**Kick-off: oil diffusion pump for 150 mm high-vacuum ports**

Builders of small coaters and vacuum furnaces need a high-vacuum pump that runs for years with little attention. We will offer a water-cooled oil diffusion pump in metal, 400 a year. It hangs upright under the plant's inlet valve.

**Performance**
- At least 1,000 L/s of air at the inlet, and 5e-5 Pa ultimate pressure.
- Works against 40 Pa in the backing line.
- Pumping within 45 minutes of switch-on. After shutdown, water must cool it to below 150 °C, when air may enter.
- Oil charge no more than 0.35 L. Little oil may reach the chamber.

**Connections**
- Inlet: ISO-F 160, 225 outside, eight 11 mm holes on 200, 150 bore.
- Backing line: ISO 1609 bolted DN50, 110 outside, four 9 mm holes on 90. It comes down beside the pump, so our flange faces up, at least 150 mm below the inlet face.
- Water: 5 L/min at 3 bar through 10 mm bore hoses; at most 1 bar lost and 5 K gained.
- Power: 220 V, at most 1.2 kW, by a C15A hot-appliance cord. The plant's cabinet has a 6 A fuse and a contactor with a 24 V coil.

**Limits**
- 550 mm high with covers, 400 x 320 mm in plan without hoses and cord, 22 kg dry.

**Safety and service**
- If the water fails or the oil runs out, the heat goes off and stays off until someone resets it.
- Halls are humid. Drips must not reach live parts.
- Air let in by mistake must not dislodge the internals.
- The owner cleans whatever the oil fouls, and replaces failed electrical parts, with hand tools.
- It ships closed and may be stored under vacuum.

We are a small vacuum-equipment firm with machining, sheet-metal and welding shops and a leak detector. Outside suppliers offer castings, forgings, mouldings, pressings, spinnings, tube work, plating and catalogue parts.

The designer's answer:

**What the numbers ask for**

A 150 mm opening has 177 cm² of area. Air at room temperature arrives at about 11.6 L/s per cm², or 2,050 L/s in all. The pump must keep 49% of it, so whatever stands in or below the inlet must narrow the way as little as possible.

The 40 Pa backing pressure is the second problem, because a jet that sweeps a wide ring cannot also push hard. The third is service: the jets have to come out for cleaning through a 150 mm hole.

**A body wider than its inlet**

A straight 150 mm tube is the simplest body. A cap over the top jet, 75 mm across, would leave only 132 cm² around it. I swell the body to 216 mm outside, which leaves about 250 cm² at that level.

The swollen part is 2.5 mm DC01 steel. Outside pressure would buckle a cylinder of that size at about 0.92 × 210,000 × (2.5/107)^2.5 / 2.6 = 6 MPa, against 0.1 MPa applied. At 400 a year, drawing dies are hard to justify, and two halves would add a girth weld on the vacuum side. The shell is therefore spun in one piece. Both ends are narrower than the middle, so the mandrel must split to come out.

Below it sits a boiler tube, 159 outside and bored to 150. Its bore opens to 154 at both ends, which gives room for the weld bead and a lead-in for the jets.

**Three ring jets and one that pushes**

Take a jet's thrust as roughly 1.6 times boiler pressure times throat area, and the boiler at an estimated 190 Pa.
- The lowest ring jet has 573 mm² of throat and sweeps a 7,260 mm² ring. It holds 1.6 × 190 × 573 / 7,260 = 24 Pa, which is not enough.
- A 12 mm nozzle (113 mm²) blowing into a pipe that narrows to a 31 mm bore (755 mm²) holds about 45 Pa.

So three ring jets compress the gas in turn, and an ejector drives it out through the side pipe.

**A stack that lifts out**

A single turned jet assembly would waste metal and be hard to clean inside. I nest spun 1.5 mm aluminium tiers instead. Each skirt seats on a 30° cone of the tier below, which centres it and sets the 1.5 mm throat. The foot is 148.4 across, so it clears the 150 bore by 0.8 a side.

A 3 mm pin in the floor, 73 from the axis, enters a 4 mm notch in the foot. The 0.5 mm of play each way aims the ejector within 0.4°.

A 6 mm stainless rod holds the stack down. Its nut tightens on a shoulder, and a spring under it is compressed 3.9 mm at 12.7 N/mm, giving 50 N. Aluminium grows about 0.45 mm more than the rod when hot. The spring takes that up, where a plain nut would load the thin tiers.

**Oil that sorts and returns itself**

A charge of 0.3 L stands 300,000 / 17,670 = 17 mm deep. It covers the 5 mm return holes in the foot, whose tops are 6.5 mm up, and so seals the boiler. The boiler pressure lifts the oil outside the foot by about 20 mm more. The side port starts 58 mm above the floor, so the oil stays below it.

Light fractions boil off first as the oil creeps inward. A bell at the centre feeds only the top jet with what remains. That jet has 205 of the 1,266 mm² of throat, or 16%.

The side pipe tapers by 5° a side on a level axis. Its underside therefore falls toward the boiler and drains. Five staggered plates in the riser catch oil on its way to the backing line.

Over the top jet hangs a closed, nickel-plated copper cap. A 24 x 5 mm copper rib carries its heat to the cooled wall. The cap touches no part of the hot stack.

**Heat from below, water round the wall**

An immersed element would need a seal in hot oil, and changing it would open the vacuum side. I use a bought 1,000 W ring plate, clamped under a turned steel floor by three M6 studs. Conical spring washers keep the clamping as the parts heat.

Copper tube, 10 x 1, is brazed round the body, the side pipe and the riser. With about 7.4 m of 8 mm bore, 5 L/min loses about 0.4 bar. The rise is 1,000 / (4,186 × 0.083) = 2.9 K.

Running this same water round the boiler would cool it while it works. A separate stainless loop does that job after shutdown, through its own cock. Stainless conducts poorly, which helps keep the cock cool. The loop's ends run 45 mm further out than their bends need. Without that the cock's handle would turn 4 mm from the terminal box and leave a guard no room; so it turns 15 mm out in front of the box.

**Keeping the heat in check**

A hand-reset cut-out under the floor opens at 320 °C when the boiler runs dry. A ceramic pin stands over a small hole in the casing's tray, so the user can push it up and reset the cut-out from below. A second cut-out, on a copper plate across two coil turns, opens at 70 °C and breaks the contactor's 24 V circuit. Its tabs would stand bare on the cold coil, so a rubber boot, open only below, covers them. Being open, it can't grip the plate all round, so two screws hold it. The user takes them out to reach the reset button.

A gutter round the boiler catches drips and drains them through the casing, on the side away from the mains inlet. Body and casing each have an earth stud.

**How the pieces are made**

- **Spun:** bulge, tiers, caps, bell, casing, gutter and side pipe. Their shapes open toward the rim, except the bulge and the beaded casing, which need split mandrels.
- **Turned:** flanges, floor, ejector, rod and hose tails. The O-ring grooves squeeze their rings by 24 to 25%, and their tool marks must run round the ring.
- **Laser cut, some then bent:** terminal box, rib, baffle plates and foreline cover.
- **Sawn or wound from stock tube:** boiler tube, riser and coils.
- **Moulded:** the water cut-out's boot, in the same rubber as the O-rings.
- **Bought:** heater, cut-outs, mains inlet, cock, storage valve, steam hose with clamps, O-rings, springy washers and fasteners.

The inlet cover is cast nylon, 19 mm thick. Vacuum stresses it to about 1.24 × 0.1 × 87² / 19² = 2.6 MPa. On a pump shipped full of air nothing presses it down, so four M10 bolts hold it, through every second hole of the flange. The foreline cover has a small hand valve welded in, for storage under vacuum.

**Order of assembly**

1. Weld the side pipe to the boiler tube, then the riser with its coil.
2. Fit the bulge with its coils, boss and inlet flange, and weld it on through the tube's open lower end.
3. Weld the floor on, with its rod, studs and pin.
4. Add loop and gutter, braze, leak test and paint.
5. Fit heater, cut-outs, wiring, boot and casing.
6. Lower in the stack and tighten its nut. Fit the cold cap, baffle, O-rings and covers.

**Check against the brief**

- **Speed of 1,000 L/s, 5e-5 Pa, little oil in the chamber:** to be tested. The cold cap and rib stand in the inlet and cost some speed in exchange for less oil. If the pump falls short of 1,000 L/s, they must be made narrower.
- **40 Pa backing pressure:** to be tested; the estimate is 45 Pa.
- **45 minutes to start:** to be tested. Heater, floor and oil take about 0.5 MJ, or 8 minutes at 1 kW before losses and the other parts.
- **Cooling to 150 °C:** loop provided; to be tested. The user must blow it empty before the next heating. Water forgotten in it will boil, so a steam hose of 10 mm bore comes in the box for the outlet, with clamps and the instruction to fix it to an open drain and put no valve in it.
- **Oil:** met, 0.3 L.
- **Connections:** met. The backing flange lies 169 below the inlet face. The coil runs close under the inlet, so a valve with tapped holes needs M10 studs and nuts.
- **Water:** met by calculation, 0.4 bar and 2.9 K.
- **Power:** met, 1,000 W and 4.5 A. The terminal box may run near 110 °C, against the inlet's 155 °C rating; to be tested. That would burn a hand at the plug, and the bare boiler wall just above the casing is hotter still. Protection from burns is therefore missed: box, casing and wall need a perforated guard that stands off them, one more part to remove for service. Its shape round side pipe, cock and cord and its fastening have to be worked out, and a trial must show that it stays cool enough to touch and doesn't make the mains inlet hotter.
- **Size:** met as drawn, 489 high of 550 and about 355 x 277 in plan of 400 x 320. The guard must fit in what is left.
- **Mass:** met as drawn, about 19.6 kg of 22, so the guard may weigh 2.4 kg at most.
- **Automatic shut-off:** to be tested. The floor cut-out's seat may reach 285 °C in normal running, which leaves 35 K.
- **Drips:** met at the water cut-out, whose boot covers its 24 V tabs from above and from the sides. For the mains parts, to be tested with the gutter in place.
- **Air let in by mistake:** to be tested. The spring's force may lie anywhere from 30 to 75 N.
- **Service:** met for the parts that come out. One bolt and one nut free the cold cap and the jets, the baffle unscrews by its grip, and three bolts, the inlet's screws and its push-on terminals free the casing. Boiler, side pipe and riser stay in place; that a brush through the ports reaches all of the side pipe isn't shown yet and has to be tried. With 0.8 mm of clearance, a dented foot will stick, so we must settle before release whether its rim needs stiffening.
- **Closed for shipping and storage:** met. Each port has a cover, bolted down on an O-ring. For storage under vacuum the user pumps the air out through the foreline cover's valve and shuts it.
- **400 a year:** not shown. Spinning, turning and sheet work do without drawing dies, but the machining and welding hours per pump have to be added up against our shops' capacity. Only the water cut-out's boot needs a mould, a small one.
- **Years with little attention:** not shown. An endurance run must tell how fast oil is lost and how long heater, stack spring and O-rings last.

The model that follows still lacks the guard and the steam hose with its clamps, and we will not release the pump without them.

design.py (build123d, millimetres) builds the pieces and their assembly, and ends with product, the parts list, where each made piece names the folder of its shop programs. Its other words: bodies: what moves as one, the first standing still; joins: how the copies of a body hold; joints: a tree, each at 0 in the pose drawn; after: joints that move first; holds_by: the pair that keeps a setting, or hand, or load; flexible: thin and springy; springs: their two ends; order: each copy with the way it comes from, and how far; show: about six seconds of the product at work; yearly: how many are made in a year; spec: the ratings, loads, sizes and flows of such a product; turn: leaves its place by turning; harnesses: wires and cables with their ends, holds and runs, cut to length; fills: oil, gas, sand, potting or vacuum in a vessel, not drawn. Part 1 of 2:

FILE: design.py
"""Metal oil diffusion pump, size 150: three ring jets and an ejector in a bulged, water-cooled body."""
from itertools import pairwise
from math import acos, asin, ceil, cos, degrees, hypot, radians, sin, sqrt, tan, tau

from build123d import *

# Body. Names that end in _Z are heights over the floor.
BORE, BOILER_D, SEAM_Z = 150, 159, 175
FLOOR_Z, FLOOR_T, FLOOR_RIM = 54, 10, 26  # a turned cup, so that no weld lies under the jet stack
LEAD_IN = 8  # the bore opens to the bulge's at each butt weld: room for the bead, and a lead-in for the stack
BOILER_Z, OIL_Z = FLOOR_Z + FLOOR_RIM, FLOOR_Z + FLOOR_T
BULGE_D, BULGE_Z, NECK_D, SHELL_T = 216, 305, 164, 2.5  # the wall
BOILER_L, SEAM_BORE = SEAM_Z - BOILER_Z, BOILER_D - 2 * SHELL_T
WAIST_R, SHOULDER_R, NECK_R = 135, 385, 15
WAIST_ANGLE = acos(1 - (BULGE_D - BOILER_D) / (4 * WAIST_R))
NECK_ANGLE = acos(1 - (BULGE_D - NECK_D) / (2 * (SHOULDER_R + NECK_R)))
WAIST_Z = BULGE_Z - 2 * WAIST_R * sin(WAIST_ANGLE)
WELD_PLAY, RAW_TUBE_PLAY, SOLDER_GAP, EDGE, SHEET_T = 0.2, 0.8, 0.1, 0.5, 2

# The coil runs close under the inlet, so a valve with tapped holes takes M10 studs and nuts.
INLET_Z, FORE_Z, SOCKET_H = 464, 295, 6
RISER_X, RISER_D, RISER_BORE, RISER_Z = 182, 57, 50, 120
INLET = dict(d=225, t=16, bore=BORE, pipe=NECK_D, circle=200, holes=8, hole=11, ring=170, cord=5.3, wide=7, deep=4)
FORE = dict(d=110, t=12, bore=RISER_BORE, pipe=RISER_D, circle=90, holes=4, hole=9, ring=60, cord=3.55, wide=4.8, deep=2.7)
RECESS_D, RECESS_H = 153, 4.5
COVER_T, COVER_SEAT_D, PRY_GAP = 19, 216, 2
COVER_BOLTS, COVER_BOLT_L, COVER_HEAD = 4, 45, 6.4  # M10, short enough for their nuts to pass over the coil
VALVE_L = 72  # storage valve, welded into the foreline cover
SPIGOT_D, SPIGOT_H = 151.5, 4
BULGE_H = INLET_Z - INLET["t"] + SOCKET_H - SEAM_Z
RISER_L = FORE_Z - FORE["t"] + SOCKET_H - RISER_Z

# Foreline
PIPE_Z, PIPE_X, PIPE_D, PIPE_TAPER = 144, 74, 50, 5
BOILER_PORT, RISER_PORT, RISER_FLOOR_T = 44, 30, 12
RISER_RIM, RISER_CONE = 4, (48, 42)  # the bottom stands off the bore, so that it leaves no crevice
BAFFLE_D, BAFFLE_EDGE, BAFFLES, BAFFLE_Z, BAFFLE_PITCH = 48, 8, 5, 176, 22
BAFFLE_ROD_D, BAFFLE_ROD_L, BAFFLE_THREAD, BAFFLE_TAP_H, BAFFLE_DRILL_H = 5, 165, 5.5, 7, 8.5
BAFFLE_GRIP, BAFFLE_BEND = 22, 7.5

# Jet stack. The foot clears the boiler by 0.8; each throat is JET_GAP wide, and each ring jet lands on the cooled wall.
# Radii, to the middle of its walls: the skirt's lip, and the chimney and ported neck under it
JET_T, JET_BEND, JET_GAP, JET_ANGLE, SEAT_W = 1.5, 4, 1.5, radians(30), 4
TOP_JET = dict(z=392, lip=28, chimney=21, neck=12, ports=6, port=9)
MIDDLE_JET = dict(z=310, lip=48, chimney=39, neck=28, ports=10, port=10)
LOW_JET = dict(z=232, lip=70, chimney=60, neck=50, ports=14, port=10)
FOOT_R, FOOT_H, FOOT_TOP = BORE / 2 - 0.8 - JET_T / 2, 30, 52
CAP_FLAT_R, BASE_OPENING = TOP_JET["neck"] - SEAT_W + JET_T * tan(JET_ANGLE), 80
OIL_HOLE, OIL_HOLE_H, OIL_HOLES = 5, 4, 4
KEY_D, KEY_WALL, KEY_L, KEY_X, KEY_SUNK, NOTCH_W, NOTCH_H = 3, 0.6, 12, 73, 6, 4, 7  # pin and notch aim the ejector at the side pipe
CENTRE_D, CENTRE_L, CENTRE_Z = 40, 254, 97
# The bell gathers a sixth of the vapour for the top jet, which has a sixth of the throat area. Its lift is set on a shim at welding.
BELL_R, BELL_SIDE, BELL_TOP_R, BELL_H, BELL_LIFT = 34, 24, 26, 36, 0.5
EJECTOR_D, EJECTOR_COLLAR, EJECTOR_TIP, EJECTOR_BORE, EJECTOR_IN, EJECTOR_OUT = 20, 24, 15, 12, 4, 11
# The nut is tightened on the rod's shoulder. The spring presses with 50 N; 30 to 75 N over 1.5 of scatter each way and 0.45 of hot growth.
ROD_D, ROD_L, ROD_END_D, ROD_END_L, RELIEF_D, RELIEF_W = 6, 377, 4, 6, 3, 1.1
SPRING_D, SPRING_WIRE, SPRING_COILS, SPRING_FREE, ROD_WASHER_T = 12, 1.6, 4, 19, 1
M6_CLEAR, M6_WASHER_T, M6_THIN_NUT, M4_WASHER_T = 6.6, 1.6, 3, 0.8
COLD_Z, COLD_H, COLD_TOP_R, COLD_LIP_R = 386, 65, 18, 37  # closed over the rod's nut, and clear of the whole stack
RIB_W, RIB_T, RIB_LAP, RIB_FOOT, RIB_BEND = 24, 5, 12, 22, 5
# The boss lies outside the stack's way and leans inward, so that a socket reaches its bolt straight through the inlet.
BOSS_L, BOSS_W, BOSS_T, BOSS_EDGE, BOSS_Z, BOSS_TILT, BOSS_MITRE = 14.5, 25, 12, 6.5, 404, 30, 15
RIB_Z = COLD_Z + COLD_H + (JET_T + RIB_T) / 2

# Water
TUBE_D, TUBE_WALL, TUBE_BEND, SOCKET_L = 10, 1, 13, 8  # annealed tube
STRAIGHT = 15  # the bender clamps this length between bends in different planes
TUBE_OFF = TUBE_D / 2 + SOLDER_GAP
COIL_Z, COIL_PITCH, COIL_TURNS, COIL_LEAVES, COIL_LEAD = 175, 24.5, 10, 75, 62
RISER_PITCH, RISER_WRAP, RISER_LEAD, CROSS_DROP = 44, 755, 28, 8
QUICK_Z, QUICK_Y, QUICK_FALL = 67, 12, 80  # the loop inside the casing
# A hose leads the quick-cool outlet to an open drain, and the loop is blown empty before the pump is heated.
QUICK_WALL = 1.5  # stainless, to carry the cock and keep it cool
QUICK_LEAD = 45  # carries the cock's handle out past the terminal box, with room for a guard between
TAIL_D, TAIL_L, TAIL_BORE, BARB_D, BARB_ROOT, BARB_L, BARBS = 13, 42, 7, 11.5, 9.5, 12, 2  # for hose of 10 bore
SLEEVE_D, SLEEVE_BORE, SLEEVE_LAP, SLEEVE_LIFT = 12, 10.4, 5, 1.2
JOINT_QUARTER, JOINT_LEVEL, JOINT_TURN = 23, 6, 3.6  # the body coil is two lengths, joined at the back
COCK_L, COCK_X, COCK_D, COCK_BORE, PLUG_D = 60, 15, 20, 6, 12
HANDLE_L, HANDLE_W, HANDLE_Y, HANDLE_POSE = 62, 12, 21, 65
SENSE_H, SENSE_W, SENSE_T, SENSE_QUARTER = 34, 60, 5, 15  # plate for the water cut-out, across two turns at the back
BOOT_T, BOOT_DEEP, BOOT_LIP, BOOT_END = 2, 28, 4, 14  # rubber boot over the water cut-out
BOOT_W, BOOT_PITCH = 36, 52  # its hollow, and its screws on either side

# Nameplate
PLATE_W, PLATE_H, PLATE_T, PLATE_R, PLATE_Z, PLATE_TURN = 98, 50, 0.8, 118.5, 340, -74
PLATE_CORNER, RIVET_PITCH, RIVET_D, RIVET_HOLE = 2, 72, 2, 2.6
POST_D, POST_HOLE_H = 8, 7
RIVET_TURN = degrees(RIVET_PITCH / 2 / (PLATE_R + PLATE_T / 2))

# Heater and casing
CASING_D, CASING_H, CASING_T, BEAD_D, BEAD_Z, CASING_BEND = 200, 100, 1.5, 214, 83, 5
CASING_OPENING, WINDOW_D, CASING_BORE = 184, 36, CASING_D - 2 * CASING_T
HEATER_D, HEATER_BORE, HEATER_T, STUD_CIRCLE, STUDS, STUD_L, STANDOFF_L = 140, 50, 14, 100, 3, 30, 25
HEATER_HOLE, TRAY_HOLE = 9, 7  # room for the scatter of welded studs
# Each heater nut takes 3 Nm, about 2.3 kN on its spring washer, and is locked by the standoff under it.
DISC_D, DISC_BORE, DISC_T, DISC_FREE, DISC_FITTED = 14, 6.4, 1.5, 2, 1.9  # DIN 6796
HEATER_Z = FLOOR_Z - HEATER_T
DISC_Z = HEATER_Z - M6_WASHER_T - DISC_FITTED
TRAY_Z = DISC_Z - M6_THIN_NUT - STANDOFF_L
GUTTER_Z, GUTTER_D, GUTTER_H, GUTTER_BEND = 59, CASING_BORE - 1, 12, 4  # catches what drips into the casing's mouth
DRAIN_X, DRAIN_D, DRAIN_WALL, DRAIN_L, DRAIN_HOLE = -88, 8, 1, 57, 12
PAD_T, PAD_HOLE, PAD_SLOT_X, LAGGING_D = 10, 14, 62, CASING_BORE - 1
# Two layers of collar halves: the lower leaves a gap for the wires and one for the drain, the upper is shut toward the terminal box.
COLLAR_T, COLLAR_H, COLLAR_WRAP, COLLAR_TURN = 15, 20, 165, -10
RESET_D, RESET_L, RESET_GUIDE, RESET_HOLE = 6, 28, 6.4, 4  # a ceramic pin, pushed from under the hanging pump, resets the boiler's cut-out
TAB_W, TAB_T, TAB_L, HEATER_TAB_X, HEATER_TAB_Y, COLD_END = 6.3, 0.8, 8, 55, 12, 15
CUTOUT_H, CUTOUT_TAB_Y, CUTOUT_PITCH, CUTOUT_TAP_H, CUTOUT_DRILL_H = 22, 6, 24, 6, 7
EARTH_X, EARTH_TURN, EARTH_L, STUD_FLANGE, LUG_T, LOCK_WASHER_T = 88, 161, 10, 1, 0.8, 0.9  # one stud on the body, one in the casing
LUG_SEAT = STUD_FLANGE + M4_WASHER_T
BOX_X, BOX_W, BOX_H, BOX_Z, BOX_BEND = 143, 58, 49, 3, 2
PANEL_X, PANEL_T, MAINS_Z, MAINS_CUT, MAINS_PITCH, MAINS_DEEP = 133, 3, 29, (27.5, 20), 40, 16  # IEC 60320 C16A
PANEL_W, PANEL_H = BOX_W - 2 * SHEET_T - WELD_PLAY, BOX_H - SHEET_T
HOOD_FLAT = BOX_W / 2 - SHEET_T - BOX_BEND
HOOD_ROOT = sqrt((CASING_D / 2) ** 2 - HOOD_FLAT ** 2)
MAINS_PINS = {"L": (7, -2), "N": (-7, -2), "PE": (0, 2)}
MAINS_TABS = {**MAINS_PINS, "PE": (0, 5), "PE2": (0, -5)}  # the earth pin has two tabs

UP = (Align.CENTER, Align.CENTER, Align.MIN)
DOWN = (Align.CENTER, Align.CENTER, Align.MAX)
FLIP, ALONG_X = Rot(180, 0, 0), Rot(0, 90, 0)
STUD_PLACES = PolarLocations(STUD_CIRCLE / 2, STUDS, 60, rotate=False).locations
COVER_PLACES = PolarLocations(INLET["circle"] / 2, COVER_BOLTS, 180 / INLET["holes"], rotate=False).locations
EARTH_PLACES = [Rot(0, 0, EARTH_TURN) * Pos(EARTH_X, 0, GUTTER_Z) * FLIP, Pos(EARTH_X, 0, TRAY_Z)]


def bulge_r(z, off):
    """Radius, at height z, of the surface that lies off outside the bulge."""
    if z >= BULGE_Z:
        return BULGE_D / 2 - SHOULDER_R + sqrt((SHOULDER_R + off) ** 2 - (z - BULGE_Z) ** 2)
    if BULGE_Z - z < (WAIST_R + off) * sin(WAIST_ANGLE):
        return BULGE_D / 2 - WAIST_R + sqrt((WAIST_R + off) ** 2 - (z - BULGE_Z) ** 2)
    return BOILER_D / 2 + WAIST_R - sqrt((WAIST_R - off) ** 2 - max(z - WAIST_Z, 0) ** 2)


def pipe_r(x):
    return PIPE_D / 2 - (x - PIPE_X) * tan(radians(PIPE_TAPER))


def on_skirt(jet, r, under=0):
    """The point at radius r that lies so far under a jet's skirt."""
    return r, jet["z"] + (jet["lip"] - r) / tan(JET_ANGLE) - under / sin(JET_ANGLE)


CAP_TOP_Z = on_skirt(TOP_JET, CAP_FLAT_R)[1] + JET_T / 2
SPRING_FITTED = OIL_Z + ROD_L - CAP_TOP_Z
BOSS_X = sqrt(bulge_r(BOSS_Z, -SHELL_T - 0.05) ** 2 - (BOSS_W / 2) ** 2)
BOSS_SEAT = Pos(-BOSS_X, 0, BOSS_Z) * Rot(0, BOSS_TILT, 0) * Pos(BOSS_L - BOSS_EDGE, 0, BOSS_T / 2)
POST_L = round(PLATE_R - bulge_r(PLATE_Z - POST_D / 2, SOLDER_GAP), 1)


# Tubes are bend tables: start, heading, side of the first bend, and FEED length, TURN angle, BEND angle, radius, pitch.
def quarter(radius, less=0):
    """A quarter turn of the body coil, less what runs level."""
    return "BEND", 90 - less, radius, -COIL_PITCH * 90 / (90 - less)


def quarter_radii(reach):
    """Radii of the quarter turns that end at each distance from the axis."""
    radii, now, past = [], reach[0], 0
    for wanted in reach[1:]:
        radii.append(round(wanted - past, 2))
        now, past = past + radii[-1], radii[-1] - now
    return radii


def stations(start, heading, toward, moves):
    """Points and tangents along a tube. The pitch changes smoothly over the first and last 2 mm of each bend."""
    at, heading, toward = Vector(start), Vector(heading), Vector(toward)
    yield at, heading
    for word, size, *bend in moves:
        if word == "FEED":
            yield at, heading
            yield (at := at + heading * size), heading
        elif word == "TURN":
            toward = toward.rotate(Axis((0, 0, 0), heading), size)
        else:
            radius, angle, steps = bend[0], radians(size), ceil(size / 90)
            centre, rise = at + toward * radius, heading.cross(toward) * (bend[1] / tau)
            for a in (2 / radius, *[angle * k / steps for k in range(1, steps)], angle - 2 / radius, angle):
                ahead, inward = heading * cos(a) + toward * sin(a), toward * cos(a) - heading * sin(a)
                at = centre - inward * radius + rise * a
                if a < angle:
                    yield at, (ahead * radius + rise).normalized()
            heading, toward = ahead, inward
    yield at, heading


def tube_path(tube):
    """Two tangent arcs, or a straight, from each station to the next."""
    edges = []
    for (p, s), (q, t) in pairwise(stations(*tube)):
        chord = q - p
        if (s - t).length < 1e-9:
            edges += [Edge.make_line(p, q)] if p != q else []
            continue
        along = chord.dot(s + t)
        arm = chord.length ** 2 / (along + sqrt(along ** 2 + 2 * (1 - s.dot(t)) * chord.length ** 2))
        middle = (p + q + (s - t) * arm) / 2
        edges += [Edge.make_tangent_arc(p, s, middle), Edge.make_tangent_arc(middle, chord - (s + t) * arm, q)]
    return Wire(edges)


def tube_end(tube, lap=SOCKET_L):
    """Where a socket sits on a tube's far end, its z pointing outward."""
    *_, (at, heading) = stations(*tube)
    return Plane(at - heading * lap, z_dir=heading).location


WRAP_R = BOILER_D / 2 + TUBE_OFF
COIL_REACH = [bulge_r(COIL_Z + k * COIL_PITCH / 4, TUBE_OFF) + SLEEVE_LIFT * max(0, 1 - k / 2, 1 - abs(k - JOINT_QUARTER) / 2)
              for k in range(4 * COIL_TURNS + 1)]  # the tube stands off the wall and runs level at each sleeve
COIL_RADII = quarter_radii(COIL_REACH)
COIL_OUT = Vector(1, 0, 0).rotate(Axis.Z, -JOINT_TURN)
LOWER_COIL = (COIL_OUT * COIL_RADII[0] + (COIL_REACH[0] - COIL_RADII[0], 0, 0), COIL_OUT.rotate(Axis.Z, -90), -COIL_OUT, [
    ("BEND", JOINT_LEVEL, COIL_RADII[0], 0), quarter(COIL_RADII[0], JOINT_LEVEL + JOINT_TURN), *map(quarter, COIL_RADII[1:JOINT_QUARTER - 1]),
    quarter(COIL_RADII[JOINT_QUARTER - 1], JOINT_LEVEL), ("BEND", JOINT_LEVEL, COIL_RADII[JOINT_QUARTER - 1], 0)])
UPPER_COIL = (tube_end(LOWER_COIL, 0).position, (1, 0, 0), (0, -1, 0), [
    ("BEND", JOINT_LEVEL, COIL_RADII[JOINT_QUARTER], 0), quarter(COIL_RADII[JOINT_QUARTER], JOINT_LEVEL), *map(quarter, COIL_RADII[JOINT_QUARTER + 1:]),
    ("BEND", COIL_LEAVES, round(COIL_REACH[-1]) + 3, 0), ("FEED", COIL_LEAD)])
SENSE_LOW, SENSE_HIGH = [Vector(0, COIL_REACH[k], COIL_Z + k * COIL_PITCH / 4) for k in (SENSE_QUARTER, SENSE_QUARTER + 4)]
SENSE_FACE = Plane((SENSE_LOW + SENSE_HIGH) / 2, SENSE_HIGH - SENSE_LOW, (SENSE_HIGH - SENSE_LOW).rotate(Axis.X, -90)).offset(TUBE_OFF + SENSE_T)

LOOP_UNDER, LOOP_OVER = [pipe_r(COIL_REACH[0] + turns * RISER_PITCH) + TUBE_OFF + WELD_PLAY for turns in (0.5, 1)]
RISER_WRAP_R = RISER_D / 2 + TUBE_OFF
CROSS_R = RISER_WRAP_R - STRAIGHT
FORE_COIL = ((COIL_REACH[0], -SLEEVE_LAP, 0), (0, 1, 0), (0, 0, -1), [
    ("FEED", SLEEVE_LAP), ("BEND", 180, (COIL_Z - PIPE_Z + LOOP_UNDER) / 2, -RISER_PITCH), ("BEND", 180, (LOOP_UNDER + LOOP_OVER) / 2, -RISER_PITCH),
    ("FEED", STRAIGHT), ("TURN", -90), ("BEND", 90, CROSS_R, 4 * CROSS_DROP), ("FEED", RISER_X - COIL_REACH[0] - RISER_PITCH - CROSS_R),
    ("BEND", 90, RISER_WRAP_R, -RISER_PITCH / 8), ("BEND", RISER_WRAP, RISER_WRAP_R, -RISER_PITCH), ("FEED", RISER_LEAD)])

LEG_R = hypot(WRAP_R, STRAIGHT + TUBE_BEND)
LEG_TURN = degrees(asin(QUICK_Y / LEG_R) + acos(WRAP_R / LEG_R))
FALL = radians(QUICK_FALL)
QUICK_END_X = sqrt(LEG_R ** 2 - QUICK_Y ** 2) + TUBE_BEND * (1 + 2 * sin(FALL)) + STRAIGHT * cos(FALL) + QUICK_LEAD
QUICK_END_H = STRAIGHT * (1 - sin(FALL)) + 2 * TUBE_BEND * cos(FALL)
QUICK_LEG = [("FEED", QUICK_LEAD + SOCKET_L), ("BEND", QUICK_FALL, TUBE_BEND, 0), ("FEED", STRAIGHT), ("TURN", 180),
             ("BEND", 90 + QUICK_FALL, TUBE_BEND, 0), ("FEED", STRAIGHT), ("TURN", 90 + LEG_TURN),
             ("BEND", 90, TUBE_BEND, 0), ("FEED", STRAIGHT), ("TURN", 90)]
QUICK_COIL = ((QUICK_END_X + SOCKET_L, -QUICK_Y, QUICK_END_H), (-1, 0, 0), (0, 0, 1), [
    *QUICK_LEG, ("BEND", 360 - 2 * LEG_TURN, WRAP_R, 0), *[("TURN", -m[1]) if m[0] == "TURN" else m for m in QUICK_LEG[::-1]]])
COCK_AT = Vector(QUICK_END_X + COCK_X, -QUICK_Y, QUICK_Z + QUICK_END_H)


# Spun pieces are the middle line of their wall, as (r, z), from the clamped face to the rim.
def wall_line(points, radius, zero=0):
    return FilletPolyline([(r, z - zero) for r, z in points], radius=radius, mode=Mode.PRIVATE).wire()


def tier_line(jet, opening, foot):
    """Top, seat for the skirt above, ported neck, the shoulder that forms the throat, chimney, and its own skirt or foot."""
    top = on_skirt(jet, jet["neck"] - SEAT_W, JET_T)
    shoulder = on_skirt(jet, jet["chimney"] - JET_BEND, JET_BEND + JET_T + JET_GAP)[1] + JET_BEND
    return wall_line([(opening / 2, top[1]), top, on_skirt(jet, jet["neck"], JET_T), (jet["neck"], shoulder),
                      (jet["chimney"], shoulder), *foot], JET_BEND, foot[-1][1])


def skirt(jet, r):
    return [on_skirt(jet, r), on_skirt(jet, jet["lip"])]


def bulge_line():
    half, waist, neck = SHELL_T / 2, degrees(WAIST_ANGLE), degrees(NECK_ANGLE)
    with BuildLine() as line:
        edge = Line((BOILER_D / 2 - half, 0), (BOILER_D / 2 - half, WAIST_Z - SEAM_Z))
        for radius, angle in ((WAIST_R + half, -waist), (WAIST_R - half, waist), (SHOULDER_R - half, neck), (NECK_R + half, -neck)):
            edge = JernArc(edge @ 1, edge % 1, radius, angle)
        Line(edge @ 1, (NECK_D / 2 - half, BULGE_H))
    return line.wire()


def wall(line, thickness, plane=Plane.XZ):
    with BuildSketch(plane) as section:
        trace(line, thickness)
    return section.sketch


BASE_LINE = tier_line(LOW_JET, BASE_OPENING, [(LOW_JET["chimney"], OIL_Z + FOOT_TOP), (FOOT_R, OIL_Z + FOOT_H), (FOOT_R, OIL_Z)])
MIDDLE_LINE = tier_line(MIDDLE_JET, CENTRE_D + WELD_PLAY, skirt(LOW_JET, MIDDLE_JET["chimney"]))
UPPER_LINE = tier_line(TOP_JET, M6_CLEAR, skirt(MIDDLE_JET, TOP_JET["chimney"]))
CAP_LINE = wall_line([(M6_CLEAR / 2, CAP_TOP_Z - JET_T / 2), *skirt(TOP_JET, CAP_FLAT_R)], JET_BEND, TOP_JET["z"])
BELL_LINE = wall_line([((CENTRE_D + WELD_PLAY) / 2, BELL_H), (BELL_TOP_R, BELL_H), (BELL_R, BELL_SIDE), (BELL_R, 0)], JET_BEND)
COLD_LINE = wall_line([(0, COLD_H), (COLD_TOP_R, COLD_H), (COLD_LIP_R, 0)], JET_BEND)
RIB_KNEE, RIB_TOE = [(BOSS_SEAT * Pos(x, 0, RIB_T / 2)).position for x in (RIB_FOOT, -BOSS_EDGE)]
RIB_LINE = wall_line([(RIB_LAP, RIB_Z), (RIB_KNEE.X + (RIB_Z - RIB_KNEE.Z) * tan(radians(BOSS_TILT)), RIB_Z),
                      (RIB_KNEE.X, RIB_KNEE.Z), (RIB_TOE.X, RIB_TOE.Z)], RIB_BEND + RIB_T / 2, RIB_Z)
GUTTER_R = (GUTTER_D - CASING_T) / 2
GUTTER_LINE = wall_line([((BOILER_D + WELD_PLAY) / 2, CASING_T / 2), (GUTTER_R, CASING_T / 2), (GUTTER_R, GUTTER_H)], GUTTER_BEND)
DRUM_R, BEAD_R, BEAD_TOP = (CASING_D - CASING_T) / 2, (BEAD_D - CASING_T) / 2, CASING_H - CASING_T / 2
CASING_LINE = wall_line([(CASING_OPENING / 2, CASING_T / 2), (DRUM_R, CASING_T / 2), (DRUM_R, BEAD_Z),
                         (BEAD_R, BEAD_Z + BEAD_R - DRUM_R), (BEAD_R, BEAD_TOP), (CASING_D / 2, BEAD_TOP)], CASING_BEND)


def port_z(jet):
    """Height of a jet's ports: the middle of the neck's straight part."""
    return (on_skirt(jet, jet["neck"], JET_T)[1] + on_skirt(jet, jet["chimney"])[1]) / 2


def radial_holes(d, radius, z, count=1, start=0):
    """Drills through a round wall of the piece that is being built."""
    with Locations((0, 0, z)), PolarLocations(radius, count, start):
        Cylinder(d / 2, radius, rotation=(0, 90, 0), mode=Mode.SUBTRACT)


def make_ring(d, bore, height):
    """A plain disc, ring or length of tube."""
    with BuildPart() as ring:
        Cylinder(d / 2, height, align=UP)
        if bore:
            Hole(bore / 2)
    return ring.part


def make_spun(line, thickness):
    with BuildPart() as shell:
        revolve(wall(line, thickness), Axis.Z)
    return shell.part


def make_riser():
    with BuildPart() as tube:
        Cylinder(RISER_D / 2, RISER_L, align=UP)
        Hole(RISER_BORE / 2)
        radial_holes(RISER_PORT, RISER_D / 2, PIPE_Z - RISER_Z)
    return tube.part


def make_boiler_tube():
    with BuildPart() as tube:
        Cylinder(BOILER_D / 2, BOILER_L, align=UP)
        Hole(BORE / 2)
        with Locations(Location(), Pos(0, 0, BOILER_L) * FLIP):
            Cone(SEAM_BORE / 2, BORE / 2, LEAD_IN, align=UP, mode=Mode.SUBTRACT)
        radial_holes(BOILER_PORT, BOILER_D / 2, PIPE_Z - BOILER_Z)
    return tube.part


def make_boiler_floor():
    with BuildPart() as floor:
        Cylinder(BOILER_D / 2, FLOOR_RIM, align=UP)
        with Locations((0, 0, FLOOR_RIM)):
            Hole(BORE / 2, FLOOR_RIM - FLOOR_T)
            Cone(BORE / 2, SEAM_BORE / 2, LEAD_IN, align=DOWN, mode=Mode.SUBTRACT)
        with Locations((KEY_X, 0, FLOOR_T)):
            Hole(KEY_D / 2, KEY_SUNK)
        with GridLocations(0, CUTOUT_PITCH, 1, 2):
            Hole(1.5, CUTOUT_TAP_H)  # M3
            Hole(1.25, CUTOUT_DRILL_H)
    return floor.part


def make_flange(f):
    """The seal face lies on z = 0."""
    with BuildPart() as flange:
        Cylinder(f["d"] / 2, f["t"], align=DOWN)
        chamfer(flange.edges().filter_by(GeomType.CIRCLE), EDGE)
        Hole(f["bore"] / 2)
        if f is INLET:
            Hole(RECESS_D / 2, RECESS_H)
        with Locations((0, 0, -f["t"])):
            Hole((f["pipe"] + RAW_TUBE_PLAY) / 2, SOCKET_H)
        with BuildSketch():
            Circle(f["ring"] / 2 + f["wide"])
            Circle(f["ring"] / 2, mode=Mode.SUBTRACT)
        extrude(amount=-f["deep"], mode=Mode.SUBTRACT)
        with PolarLocations(f["circle"] / 2, f["holes"], 180 / f["holes"]):
            Hole(f["hole"] / 2)
    return flange.part


def make_inlet_cover():
    """Centred by its spigot, and bolted through every second hole of the flange."""
    with BuildPart() as cover:
        with Locations((0, 0, PRY_GAP)):
            Cylinder(INLET["d"] / 2, COVER_T - PRY_GAP, align=UP)
        chamfer(cover.edges().filter_by(GeomType.CIRCLE), EDGE)
        Cylinder(COVER_SEAT_D / 2, PRY_GAP, align=UP)
        Cylinder(SPIGOT_D / 2, SPIGOT_H, align=DOWN)
        chamfer(cover.edges().group_by(Axis.Z)[0], EDGE)
        with Locations(COVER_PLACES):
            Hole(INLET["hole"] / 2)
    return cover.part


def make_bolted_disc(d, circle, count, hole, thickness=SHEET_T):
    with BuildPart() as disc:
        Cylinder(d / 2, thickness, align=UP)
        with PolarLocations(circle / 2, count, 180 / count):
            Hole(hole / 2)
    return disc.part


def make_foreline_cover():
    with BuildPart() as cover:
        add(make_bolted_disc(FORE["d"], FORE["circle"], FORE["holes"], FORE["hole"]))
        Hole((TUBE_D + WELD_PLAY) / 2)  # for the storage valve
    return cover.part


def make_casing_tray():
    with BuildPart() as tray:
        add(make_bolted_disc(CASING_BORE - WELD_PLAY, STUD_CIRCLE, STUDS, TRAY_HOLE))
        Hole(RESET_HOLE / 2)
        with Locations((DRAIN_X, 0)):
            Hole(DRAIN_HOLE / 2)
    return tray.part


def make_gutter():
    with BuildPart() as gutter:
        revolve(wall(GUTTER_LINE, CASING_T), Axis.Z)
        with Locations((DRAIN_X, 0)):
            Hole((DRAIN_D + WELD_PLAY) / 2)
    return gutter.part


def make_side_pipe():
    """A cone along x, saddled to the boiler tube and the riser."""
    with BuildPart() as pipe:
        line = Edge.make_line(*[(x, pipe_r(x) - SHELL_T / 2) for x in (PIPE_X, RISER_X)])
        revolve(wall(line, SHELL_T), Axis.X)
        Hole(BOILER_D / 2)
        with Locations((RISER_X, 0)):
            Hole(RISER_D / 2)
    return pipe.part


def make_riser_bottom():
    with BuildPart() as bottom:
        Cylinder(RISER_D / 2, RISER_RIM, align=UP)
        with Locations((0, 0, RISER_RIM)):
            Cone(RISER_CONE[0] / 2, RISER_CONE[1] / 2, RISER_FLOOR_T - RISER_RIM, align=UP)
        with Locations((0, 0, RISER_FLOOR_T)):
            Hole(BAFFLE_ROD_D / 2, BAFFLE_TAP_H)  # M5; the baffle's rod jams in it like a stud, so roughing air cannot lift it
            Hole(2.1, BAFFLE_DRILL_H)
    return bottom.part


def make_baffle_rod():
    """Its top is bent over as a grip, to screw it in and lift it out."""
    with BuildPart() as rod:
        with BuildLine(Plane.XZ):
            FilletPolyline((0, 0), (0, BAFFLE_ROD_L), (BAFFLE_GRIP, BAFFLE_ROD_L), radius=BAFFLE_BEND)
        with BuildSketch():
            Circle(BAFFLE_ROD_D / 2)
        sweep()
    return rod.part


def make_baffle_plate():
    with BuildPart() as plate:
        Cylinder(BAFFLE_D / 2, SHEET_T, align=UP)
        split(bisect_by=Plane.YZ.offset(-BAFFLE_EDGE))
        Hole((BAFFLE_ROD_D + WELD_PLAY) / 2)
    return plate.part


def make_tier(line, jet, zero):
    with BuildPart() as tier:
        revolve(wall(line, JET_T), Axis.Z)
        radial_holes(jet["port"], jet["neck"], port_z(jet) - zero, jet["ports"], 180 / jet["ports"])
        if jet is LOW_JET:
            radial_holes(EJECTOR_D, jet["chimney"], PIPE_Z - zero)
            radial_holes(OIL_HOLE, FOOT_R, OIL_HOLE_H, OIL_HOLES, 45)
            with Locations((FOOT_R, 0)):
                Box(2 * JET_T, NOTCH_W, NOTCH_H, align=UP, mode=Mode.SUBTRACT)
    return tier.part


def make_centre_bell():
    with BuildPart() as bell:
        revolve(wall(BELL_LINE, JET_T), Axis.Z)
        radial_holes(OIL_HOLE, BELL_R, OIL_HOLE_H, OIL_HOLES)
    return bell.part


def make_ejector():
    with BuildPart() as ejector:
        Cone(EJECTOR_COLLAR / 2, EJECTOR_TIP / 2, EJECTOR_OUT, align=UP)
        Cylinder((EJECTOR_D - WELD_PLAY) / 2, EJECTOR_IN, align=DOWN)
        Hole(EJECTOR_BORE / 2)
    return ejector.part


def make_tie_rod():
    with BuildPart() as rod:
        Cylinder(ROD_D / 2, ROD_L, align=UP)
        Cylinder(RELIEF_D / 2, ROD_L + RELIEF_W, align=UP)
        with Locations((0, 0, ROD_L + ROD_END_L)):
            Cylinder(ROD_END_D / 2, ROD_END_L - RELIEF_W, align=DOWN)  # M4
        chamfer(rod.edges().group_by(Axis.Z)[-1], EDGE)
    return rod.part


def make_rib():
    with BuildPart() as rib:
        extrude(wall(RIB_LINE, RIB_T), RIB_W / 2, both=True)
        with Locations(Pos(0, 0, -RIB_Z) * BOSS_SEAT):
            Hole(M6_CLEAR / 2)
    return rib.part


def make_boss():
    """The rib's seat lies on z = 0."""
    with BuildPart() as boss:
        with Locations((BOSS_EDGE - BOSS_L, 0)):
            Box(2 * BOSS_L, BOSS_W, BOSS_T, align=DOWN)
        split(bisect_by=Plane((BOSS_EDGE - BOSS_L, 0, -BOSS_T / 2), z_dir=Vector(1, 0, 0).rotate(Axis.Y, -BOSS_MITRE)))
        Hole(3)  # M6, through so that it vents
    return boss.part


def make_sensing_plate():
    with BuildPart() as plate:
        with BuildSketch():
            RectangleRounded(SENSE_H, SENSE_W, PLATE_CORNER)
        extrude(amount=SENSE_T)
        with GridLocations(0, CUTOUT_PITCH, 1, 2):
            Hole(1.5)  # M3
        with GridLocations(0, BOOT_PITCH, 1, 2):
            Hole(1.5)  # M3, for the boot
    return plate.part


def make_boot():
    """The sensing plate's face lies on z = 0. A lip laps the plate's edges, so that drips run off; open below, for the wires."""
    with BuildPart() as boot:
        with BuildSketch(Plane.XY.offset(-BOOT_LIP)):
            RectangleRounded(SENSE_H + 2 * BOOT_T, SENSE_W + 2 * BOOT_T, PLATE_CORNER + BOOT_T)
        extrude(amount=BOOT_LIP + BOOT_T)
        with BuildSketch():
            RectangleRounded(SENSE_H + 2 * BOOT_T, BOOT_W + 2 * BOOT_T, PLATE_CORNER + BOOT_T)
        extrude(amount=BOOT_DEEP + BOOT_T)
        with BuildSketch(Plane.XY.offset(-BOOT_LIP)):
            RectangleRounded(SENSE_H, SENSE_W, PLATE_CORNER)
        extrude(amount=BOOT_LIP, mode=Mode.SUBTRACT)
        with BuildSketch():
            RectangleRounded(SENSE_H, BOOT_W, PLATE_CORNER)
        extrude(amount=BOOT_DEEP, mode=Mode.SUBTRACT)
        split(bisect_by=Plane.YZ.offset(-BOOT_END))
        with GridLocations(0, BOOT_PITCH, 1, 2):
            Hole(1.7)
    return boot.part


def make_tube(tube, thickness=TUBE_WALL):
    with BuildPart() as coil:
        with BuildSketch(Plane(tube[0], z_dir=tube[1])):
            Circle(TUBE_D / 2)
            Circle(TUBE_D / 2 - thickness, mode=Mode.SUBTRACT)
        sweep(path=tube_path(tube))
    return coil.part


def tail_outline():
    """(diameter, z) from the tip to the socket's mouth."""
    barbs = [p for k in range(BARBS) for p in ((BARB_ROOT, TAIL_L - k * BARB_L), (BARB_D, TAIL_L - (k + 1) * BARB_L + 1.5))]
    return [*barbs, (BARB_ROOT, TAIL_L - BARBS * BARB_L), (TAIL_D, TAIL_L - BARBS * BARB_L - 3), (TAIL_D, 0)]


def make_hose_tail():
    with BuildPart() as tail:
        with BuildSketch(Plane.XZ):
            Polygon((0, 0), (0, TAIL_L), *[(d / 2, z) for d, z in tail_outline()], align=None)
        revolve(axis=Axis.Z)
        Hole(TAIL_BORE / 2)
        Hole(TUBE_OFF, SOCKET_L)
    return tail.part


def make_nameplate():
    wrap = degrees(PLATE_W / (PLATE_R + PLATE_T / 2))
    with BuildPart() as plate:
        with BuildSketch(Plane.XZ.rotated((0, 0, -wrap / 2))), Locations((PLATE_R + PLATE_T / 2, 0)):
            Rectangle(PLATE_T, PLATE_H)
        revolve(axis=Axis.Z, revolution_arc=wrap)
        fillet(plate.edges().sort_by(SortBy.LENGTH)[:4], PLATE_CORNER)
        for side in (-1, 1):
            radial_holes(RIVET_HOLE, PLATE_R, 0, start=side * RIVET_TURN)
    return plate.part


def make_post():
    with BuildPart() as post:
        Cylinder(POST_D / 2, POST_L, align=DOWN)
        Hole(RIVET_D / 2, POST_HOLE_H)
    return post.part


def make_casing():
    with BuildPart() as casing:
        revolve(wall(CASING_LINE, CASING_T), Axis.Z)
        radial_holes(WINDOW_D, DRUM_R, MAINS_Z)
    return casing.part


def make_box_hood():
    side, top = (BOX_W - SHEET_T) / 2, BOX_H - SHEET_T / 2
    line = wall_line([(-side, 0), (-side, top), (side, top), (side, 0)], BOX_BEND + SHEET_T / 2)
    with BuildPart() as hood:
        extrude(wall(line, SHEET_T, Plane.YZ.offset(BOX_X)), BOX_X - HOOD_ROOT, dir=(-1, 0, 0))
        Cylinder(CASING_D / 2, BOX_H, align=UP, mode=Mode.SUBTRACT)
    return hood.part


def make_box_panel():
    face = PANEL_X - PANEL_T / 2
    line = wall_line([(CASING_OPENING / 2, PANEL_T / 2), (face, PANEL_T / 2), (face, PANEL_H)], 1.5 * PANEL_T)
    with BuildPart() as panel:
        extrude(wall(line, PANEL_T), PANEL_W / 2, both=True)
        fillet(panel.edges().filter_by(Axis.X).group_by(Axis.Z)[-1], BOX_BEND)
        Cylinder(CASING_D / 2, BOX_H, align=UP, mode=Mode.SUBTRACT)
        with BuildSketch(Plane.YZ.offset(PANEL_X)), Locations((0, MAINS_Z - BOX_Z)):
            RectangleRounded(*MAINS_CUT, 2)
            with GridLocations(MAINS_PITCH, 0, 2, 1):
                Circle(1.5)  # M3
        extrude(amount=-PANEL_T, mode=Mode.SUBTRACT)
    return panel.part


def make_pad():
    """Slotted for the casing's earth lug and the drain."""
    with BuildPart() as pad:
        add(make_bolted_disc(LAGGING_D, STUD_CIRCLE, STUDS, PAD_HOLE, PAD_T))
        with BuildSketch():
            Circle(RESET_GUIDE / 2)
            for x in (PAD_SLOT_X, DRAIN_X):
                SlotCenterPoint((2 * x, 0), (x, 0), PAD_HOLE)
        extrude(amount=PAD_T, mode=Mode.SUBTRACT)
    return pad.part


def make_collar():
    with BuildPart() as collar:
        with BuildSketch(Plane.XZ), Locations((LAGGING_D / 2, 0)):
            Rectangle(COLLAR_T, COLLAR_H, align=(Align.MAX, Align.MIN))
        revolve(axis=Axis.Z, revolution_arc=COLLAR_WRAP)
    return collar.part


# Bought parts
def make_heater():
    with BuildPart() as heater:
        Cylinder(HEATER_D / 2, HEATER_T, align=UP)
        Hole(HEATER_BORE / 2)
        with Locations(STUD_PLACES):
            Hole(HEATER_HOLE / 2)
        with Locations((HEATER_TAB_X, 0)), GridLocations(0, 2 * HEATER_TAB_Y, 1, 2):
            Cylinder(4, COLD_END - TAB_L, align=DOWN)
            Box(TAB_W, TAB_T, COLD_END, align=DOWN)
    return heater.part


def make_cutout():
    with BuildPart() as cutout:
        with BuildSketch():
            SlotCenterToCenter(CUTOUT_PITCH, 8, rotation=90)
            with GridLocations(0, CUTOUT_PITCH, 1, 2):
                Circle(1.7, mode=Mode.SUBTRACT)
        extrude(amount=-TAB_T)
        Cylinder(7.5, CUTOUT_H - TAB_L, align=DOWN)
        Cylinder(1.5, CUTOUT_H - TAB_L + 3, align=DOWN)  # reset button
        with GridLocations(0, 2 * CUTOUT_TAB_Y, 1, 2):
            Box(TAB_W, TAB_T, CUTOUT_H, align=DOWN)
    return cutout.part


def make_mains_inlet():
    with BuildPart() as inlet:
        with BuildSketch():
            RectangleRounded(50, 24, 4)
        extrude(amount=3)
        with BuildSketch():
            RectangleRounded(MAINS_CUT[0] - 0.4, MAINS_CUT[1] - 0.4, 2.3)
        extrude(amount=-MAINS_DEEP)
        with BuildSketch(Plane.XY.offset(3)):
            Polygon((0, -5), (1.8, -5), (1.8, -8.3), (12.3, -8.3), (12.3, 3.3), (7.3, 3.3), (7.3, 8.3), (0, 8.3), align=None)
            mirror(about=Plane.YZ)  # the ridge and shoulders keep out cords that are not heat-proof
        extrude(amount=-16.5, mode=Mode.SUBTRACT)
        with Locations([(x, y, -MAINS_DEEP) for x, y in MAINS_PINS.values()]):
            Box(2, 4, 17.5, align=UP)
        with Locations([(x, y, -MAINS_DEEP) for x, y in MAINS_TABS.values()]):
            Box(TAB_T, TAB_W, TAB_L, align=DOWN)
        with Locations((0, 0, 3)), GridLocations(MAINS_PITCH, 0, 2, 1):
            Hole(1.7)
    return inlet.part


def make_cock_body():
    """Keeps water out of the quick-cool loop while the pump heats. Water runs along x; the plug stands along z."""
    tip = COCK_L - COCK_X
    with BuildPart() as body:
        with BuildSketch():
            Polygon((-COCK_X, 0), (tip, 0), (tip, BARB_ROOT / 2), (tip - 6, BARB_D / 2), (tip - 8, BARB_ROOT / 2),
                    (tip - 18, BARB_D / 2), (tip - 20, 7.5), (-COCK_X, 7.5), align=None)
        revolve(axis=Axis.X)
        Cylinder(COCK_D / 2, COCK_D)
        with Locations((0, 0, -8)):
            Cylinder(PLUG_D / 2, COCK_D, align=UP, mode=Mode.SUBTRACT)
        with Locations(Plane.YZ.offset(-COCK_X)):
            Hole(COCK_BORE / 2)
            Hole(TUBE_OFF, SOCKET_L)
    return body.part


def make_cock_plug():
    with BuildPart() as plug:
        with BuildSketch(Plane.XY.offset(HANDLE_Y)):
            SlotOverall(HANDLE_L, HANDLE_W)
        extrude(amount=5)
        fillet(plug.edges().filter_by(Plane.XY), 2)
        with Locations((0, 0, -8)):
            Cylinder(PLUG_D / 2 - 0.02, HANDLE_Y + 15, align=UP)
        Cylinder(COCK_BORE / 2, COCK_D, rotation=(0, 90, 0), mode=Mode.SUBTRACT)
    return plug.part


def make_storage_valve():
    """Drawn shut. Air runs along z, from the cover's underside; the handwheel stands along y."""
    with BuildPart() as valve:
        Cylinder(TUBE_D / 2, VALVE_L, align=UP)
        with Locations((0, 0, VALVE_L / 2)):
            Cylinder(12, 30)
        with Locations(Pos(0, 0, VALVE_L / 2) * Rot(-90, 0, 0)):
            Cylinder(10, 40, align=UP)
        with Locations(Pos(0, 40, VALVE_L / 2) * Rot(-90, 0, 0)):
            Cylinder(15, 14, align=UP)
        with Locations((0, 0, 0), (0, 0, VALVE_L)):
            Hole(TUBE_D / 2 - TUBE_WALL, 18)
    return valve.part


def make_o_ring(f):
    with BuildPart() as ring:
        Torus((f["ring"] + f["cord"]) / 2, f["cord"] / 2)
    return ring.part


def make_disc_spring():
    half = DISC_FREE / 2
    with BuildPart() as disc:
        with BuildSketch(Plane.XZ):
            Polygon((DISC_D / 2, -half), (DISC_D / 2, DISC_T - half), (DISC_BORE / 2, half), (DISC_BORE / 2, half - DISC_T), align=None)
        revolve(axis=Axis.Z)
    return disc.part


def make_spring_pin():
    """Drawn as driven in; it is 3.5 across before. Its slot vents the hole."""
    with BuildPart() as pin:
        Cylinder(KEY_D / 2, KEY_L, align=UP)
        chamfer(pin.edges().filter_by(GeomType.CIRCLE), KEY_WALL / 2)
        Hole(KEY_D / 2 - KEY_WALL)
        Box(KEY_D, 0.4, KEY_L, align=(Align.MAX, Align.CENTER, Align.MIN), mode=Mode.SUBTRACT)
    return pin.part


def make_nut(d, flats, height):
    with BuildPart() as nut:
        with BuildSketch():
            RegularPolygon(flats / 2, 6, major_radius=False)
        extrude(amount=height)
        Hole(d / 2)
    return nut.part


def make_bolt(d, length, flats, head):
    with BuildPart() as bolt:
        with BuildSketch():
            RegularPolygon(flats / 2, 6, major_radius=False)
        extrude(amount=head)
        Cylinder(d / 2, length, align=DOWN)
    return bolt.part


def make_round_head(d, length, head_d, head):
    with BuildPart() as screw:
        Cylinder(head_d / 2, head, align=UP)
        fillet(screw.edges().group_by(Axis.Z)[-1], 0.6 * head)
        Cylinder(d / 2, length, align=DOWN)
    return screw.part


def make_weld_stud(d, length):
    with BuildPart() as stud:
        Cylinder(d / 2 + 0.75, STUD_FLANGE, align=UP)
        Cylinder(d / 2, length, align=UP)
    return stud.part

if __name__ == "__main__":
    tail, plate, post, sleeve = make_hose_tail(), make_baffle_plate(), make_post(), make_ring(SLEEVE_D, SLEEVE_BORE, 2 * SLEEVE_LAP)
    bolt6, bolt8, nut8 = make_bolt(6, 12, 10, 4), make_bolt(8, 25, 13, 5.3), make_nut(8, 13, 6.8)
    riser, cock = Pos(RISER_X, 0, 0), Pos(COCK_AT) * Rot(90, 0, 0)
    mains = Pos(PANEL_X, 0, MAINS_Z) * Plane.YZ.location
    bolts = [riser * place for place in PolarLocations(FORE["circle"] / 2, FORE["holes"], 45, rotate=False)]
    rivets = [Rot(0, 0, PLATE_TURN + side * RIVET_TURN) * Pos(PLATE_R, 0, PLATE_Z) * ALONG_X for side in (-1, 1)]
    cutout, cutouts, nut4 = make_cutout(), [Pos(0, 0, FLOOR_Z), SENSE_FACE.location * FLIP], make_nut(4, 7, 3.2)
    collars = [(0, 90 - COLLAR_WRAP / 2), (0, 270 - COLLAR_WRAP / 2), (1, COLLAR_TURN), (1, COLLAR_TURN - COLLAR_WRAP)]
    assembly = Compound(children=[
        Pos(0, 0, BOILER_Z) * make_boiler_tube(),  # Boiler tube-1
        Pos(0, 0, FLOOR_Z) * make_boiler_floor(),  # Boiler floor-1
        Pos(0, 0, SEAM_Z) * make_spun(bulge_line(), SHELL_T),  # Bulge-1
        Pos(0, 0, INLET_Z) * make_flange(INLET),  # Inlet flange-1
        Pos(0, 0, INLET_Z - INLET["deep"] / 2) * make_o_ring(INLET),  # Inlet O-ring-1
        Pos(0, 0, INLET_Z) * make_inlet_cover(),  # Inlet cover-1
        *[place * Pos(0, 0, INLET_Z + COVER_T) * make_bolt(10, COVER_BOLT_L, 16, COVER_HEAD) for place in COVER_PLACES],  # Cover bolt
        *[place * Pos(0, 0, INLET_Z - INLET["t"]) * FLIP * make_nut(10, 16, 8.4) for place in COVER_PLACES],  # Cover nut
        Pos(0, 0, PIPE_Z) * make_side_pipe(),  # Side pipe-1
        riser * Pos(0, 0, RISER_Z) * Rot(0, 0, 180) * make_riser(),  # Riser-1
        riser * Pos(0, 0, RISER_Z - RISER_RIM) * make_riser_bottom(),  # Riser bottom-1
        riser * Pos(0, 0, FORE_Z) * make_flange(FORE),  # Foreline flange-1
        riser * Pos(0, 0, FORE_Z - FORE["deep"] / 2) * make_o_ring(FORE),  # Foreline O-ring-1
        riser * Pos(0, 0, FORE_Z) * make_foreline_cover(),  # Foreline cover-1
        riser * Pos(0, 0, FORE_Z) * make_storage_valve(),  # Storage valve-1
        *[place * Pos(0, 0, FORE_Z + SHEET_T) * bolt8 for place in bolts],  # Flange bolt
        *[place * Pos(0, 0, FORE_Z - FORE["t"]) * FLIP * nut8 for place in bolts],  # Flange nut
        riser * Pos(0, 0, RISER_Z - RISER_RIM + RISER_FLOOR_T - BAFFLE_THREAD) * make_baffle_rod(),  # Baffle rod-1
        *[riser * Pos(0, 0, BAFFLE_Z + k * BAFFLE_PITCH) * Rot(0, 0, 180 * (k + 1)) * plate for k in range(BAFFLES)],  # Baffle plate
        Pos(0, 0, COIL_Z) * make_tube(LOWER_COIL),  # Lower coil-1
        Pos(0, 0, COIL_Z) * make_tube(UPPER_COIL),  # Upper coil-1
        Pos(0, 0, COIL_Z) * make_tube(FORE_COIL),  # Foreline coil-1
        Pos(0, 0, QUICK_Z) * make_tube(QUICK_COIL, QUICK_WALL),  # Quick-cool loop-1
        Pos(0, 0, COIL_Z) * tube_end(LOWER_COIL, SLEEVE_LAP) * sleeve,  # Sleeve-1
        Rot(0, 0, -JOINT_TURN) * Pos(COIL_REACH[0], SLEEVE_LAP, COIL_Z) * Rot(90, 0, 0) * sleeve,  # Sleeve-2
        Pos(0, 0, COIL_Z) * tube_end(UPPER_COIL) * tail,  # Top hose tail-1
        Pos(0, 0, COIL_Z) * tube_end(FORE_COIL) * tail,  # Hose tail-1
        Pos(0, 0, QUICK_Z) * tube_end(QUICK_COIL) * tail,  # Hose tail-2
        cock * make_cock_body(),  # Cock body-1
        cock * Rot(0, 0, -HANDLE_POSE) * make_cock_plug(),  # Cock plug-1
        Pos(0, 0, PLATE_Z) * Rot(0, 0, PLATE_TURN) * make_nameplate(),  # Nameplate-1
        *[place * Pos(0, 0, -0.05) * post for place in rivets],  # Post
        *[place * Pos(0, 0, PLATE_T) * make_round_head(RIVET_D, 6, 3.5, 1.2) for place in rivets],  # Drive rivet
        Pos(0, 0, OIL_Z) * make_tie_rod(),  # Tie rod-1
        Pos(KEY_X, 0, OIL_Z - KEY_SUNK) * make_spring_pin(),  # Locating pin-1
        Pos(0, 0, CENTRE_Z) * make_ring(CENTRE_D, CENTRE_D - 2 * JET_T, CENTRE_L),  # Centre tube-1
        Pos(0, 0, OIL_Z + BELL_LIFT) * make_centre_bell(),  # Centre bell-1
        Pos(0, 0, OIL_Z) * make_tier(BASE_LINE, LOW_JET, OIL_Z),  # Base tier-1
        Pos(LOW_JET["chimney"] + JET_T / 2, 0, PIPE_Z) * ALONG_X * make_ejector(),  # Ejector-1
        Pos(0, 0, LOW_JET["z"]) * make_tier(MIDDLE_LINE, MIDDLE_JET, LOW_JET["z"]),  # Middle tier-1
        Pos(0, 0, MIDDLE_JET["z"]) * make_tier(UPPER_LINE, TOP_JET, MIDDLE_JET["z"]),  # Upper tier-1
        Pos(0, 0, TOP_JET["z"]) * make_spun(CAP_LINE, JET_T),  # Jet cap-1
        Pos(0, 0, CAP_TOP_Z) * make_ring(SPRING_D, SPRING_D - 2 * SPRING_WIRE, SPRING_FITTED),  # Stack spring-1
        Pos(0, 0, OIL_Z + ROD_L) * make_ring(12, 4.3, ROD_WASHER_T),  # Rod washer-1
        Pos(0, 0, OIL_Z + ROD_L + ROD_WASHER_T) * nut4,  # Rod nut-1
        Pos(0, 0, COLD_Z) * make_spun(COLD_LINE, JET_T),  # Cold cap-1
        Pos(0, 0, RIB_Z) * make_rib(),  # Rib-1
        BOSS_SEAT * make_boss(),  # Boss-1
        BOSS_SEAT * Pos(0, 0, RIB_T) * make_bolt(6, 16, 10, 4),  # Rib bolt-1
        Pos(0, 0, GUTTER_Z) * make_gutter(),  # Gutter-1
        Pos(DRAIN_X, 0, GUTTER_Z + CASING_T - DRAIN_L) * make_ring(DRAIN_D, DRAIN_D - 2 * DRAIN_WALL, DRAIN_L),  # Drain tube-1
        Pos(0, 0, HEATER_Z) * make_heater(),  # Heater-1
        *[place * Pos(0, 0, FLOOR_Z) * FLIP * make_weld_stud(6, STUD_L) for place in STUD_PLACES],  # Heater stud
        *[place * Pos(0, 0, HEATER_Z) * FLIP * make_ring(18, 6.4, M6_WASHER_T) for place in STUD_PLACES],  # Washer
        *[place * Pos(0, 0, DISC_Z + DISC_FITTED / 2) * FLIP * make_disc_spring() for place in STUD_PLACES],  # Disc spring
        *[place * Pos(0, 0, DISC_Z) * FLIP * make_nut(6, 10, M6_THIN_NUT) for place in STUD_PLACES],  # Heater nut
        *[place * Pos(0, 0, TRAY_Z) * make_nut(6, 10, STANDOFF_L) for place in STUD_PLACES],  # Standoff
        *[place * Pos(0, 0, TRAY_Z - SHEET_T) * FLIP * bolt6 for place in STUD_PLACES],  # Casing bolt
        cutouts[0] * cutout,  # Cut-out-1
        cutouts[1] * cutout,  # Water cut-out-1
        cutouts[1] * make_sensing_plate(),  # Sensing plate-1
        SENSE_FACE.location * make_boot(),  # Cut-out boot-1
        *[SENSE_FACE.location * Pos(0, side * BOOT_PITCH / 2, BOOT_T) * make_round_head(3, 6, 5.6, 2.4) for side in (-1, 1)],  # Boot screw
        *[place * Pos(0, side * CUTOUT_PITCH / 2, -TAB_T) * FLIP * make_round_head(3, 5, 5.6, 2.4) for place in cutouts for side in (-1, 1)],  # Cut-out screw
        Pos(0, 0, TRAY_Z) * make_ring(RESET_D, 0, RESET_L),  # Reset pin-1
        Location() * make_casing(),  # Casing-1
        Pos(0, 0, TRAY_Z - SHEET_T) * make_casing_tray(),  # Casing tray-1
        Pos(0, 0, TRAY_Z) * make_pad(),  # Insulation pad-1
        *[Pos(0, 0, TRAY_Z + PAD_T + layer * COLLAR_H) * Rot(0, 0, start) * make_collar() for layer, start in collars],  # Insulation collar
        Pos(0, 0, BOX_Z) * make_box_hood(),  # Box hood-1
        Pos(0, 0, BOX_Z) * make_box_panel(),  # Box panel-1
        mains * make_mains_inlet(),  # Mains inlet-1
        *[mains * Pos(side * MAINS_PITCH / 2, 0, 3) * make_round_head(3, 6, 5.6, 2.4) for side in (-1, 1)],  # Inlet screw
        *[place * make_weld_stud(4, EARTH_L) for place in EARTH_PLACES],  # Earth stud
        *[place * Pos(0, 0, STUD_FLANGE) * make_ring(9, 4.3, M4_WASHER_T) for place in EARTH_PLACES],  # Earth washer
        *[place * Pos(0, 0, LUG_SEAT + LUG_T) * make_ring(7.6, 4.1, LOCK_WASHER_T) for place in EARTH_PLACES],  # Lock washer
        *[place * Pos(0, 0, LUG_SEAT + LUG_T + LOCK_WASHER_T) * nut4 for place in EARTH_PLACES],  # Earth nut
    ])


def copies(name, count):
    return [f"{name}-{k + 1}" for k in range(count)]


def put(names, way, travel):
    return {"put": [names] if isinstance(names, str) else names, "from": list(way), "travel": travel}


def thread(male, d, pitch, start, end):
    return [{"male": male, "d": d, "pitch": pitch, "from": [0, 0, start], "to": [0, 0, end]}]
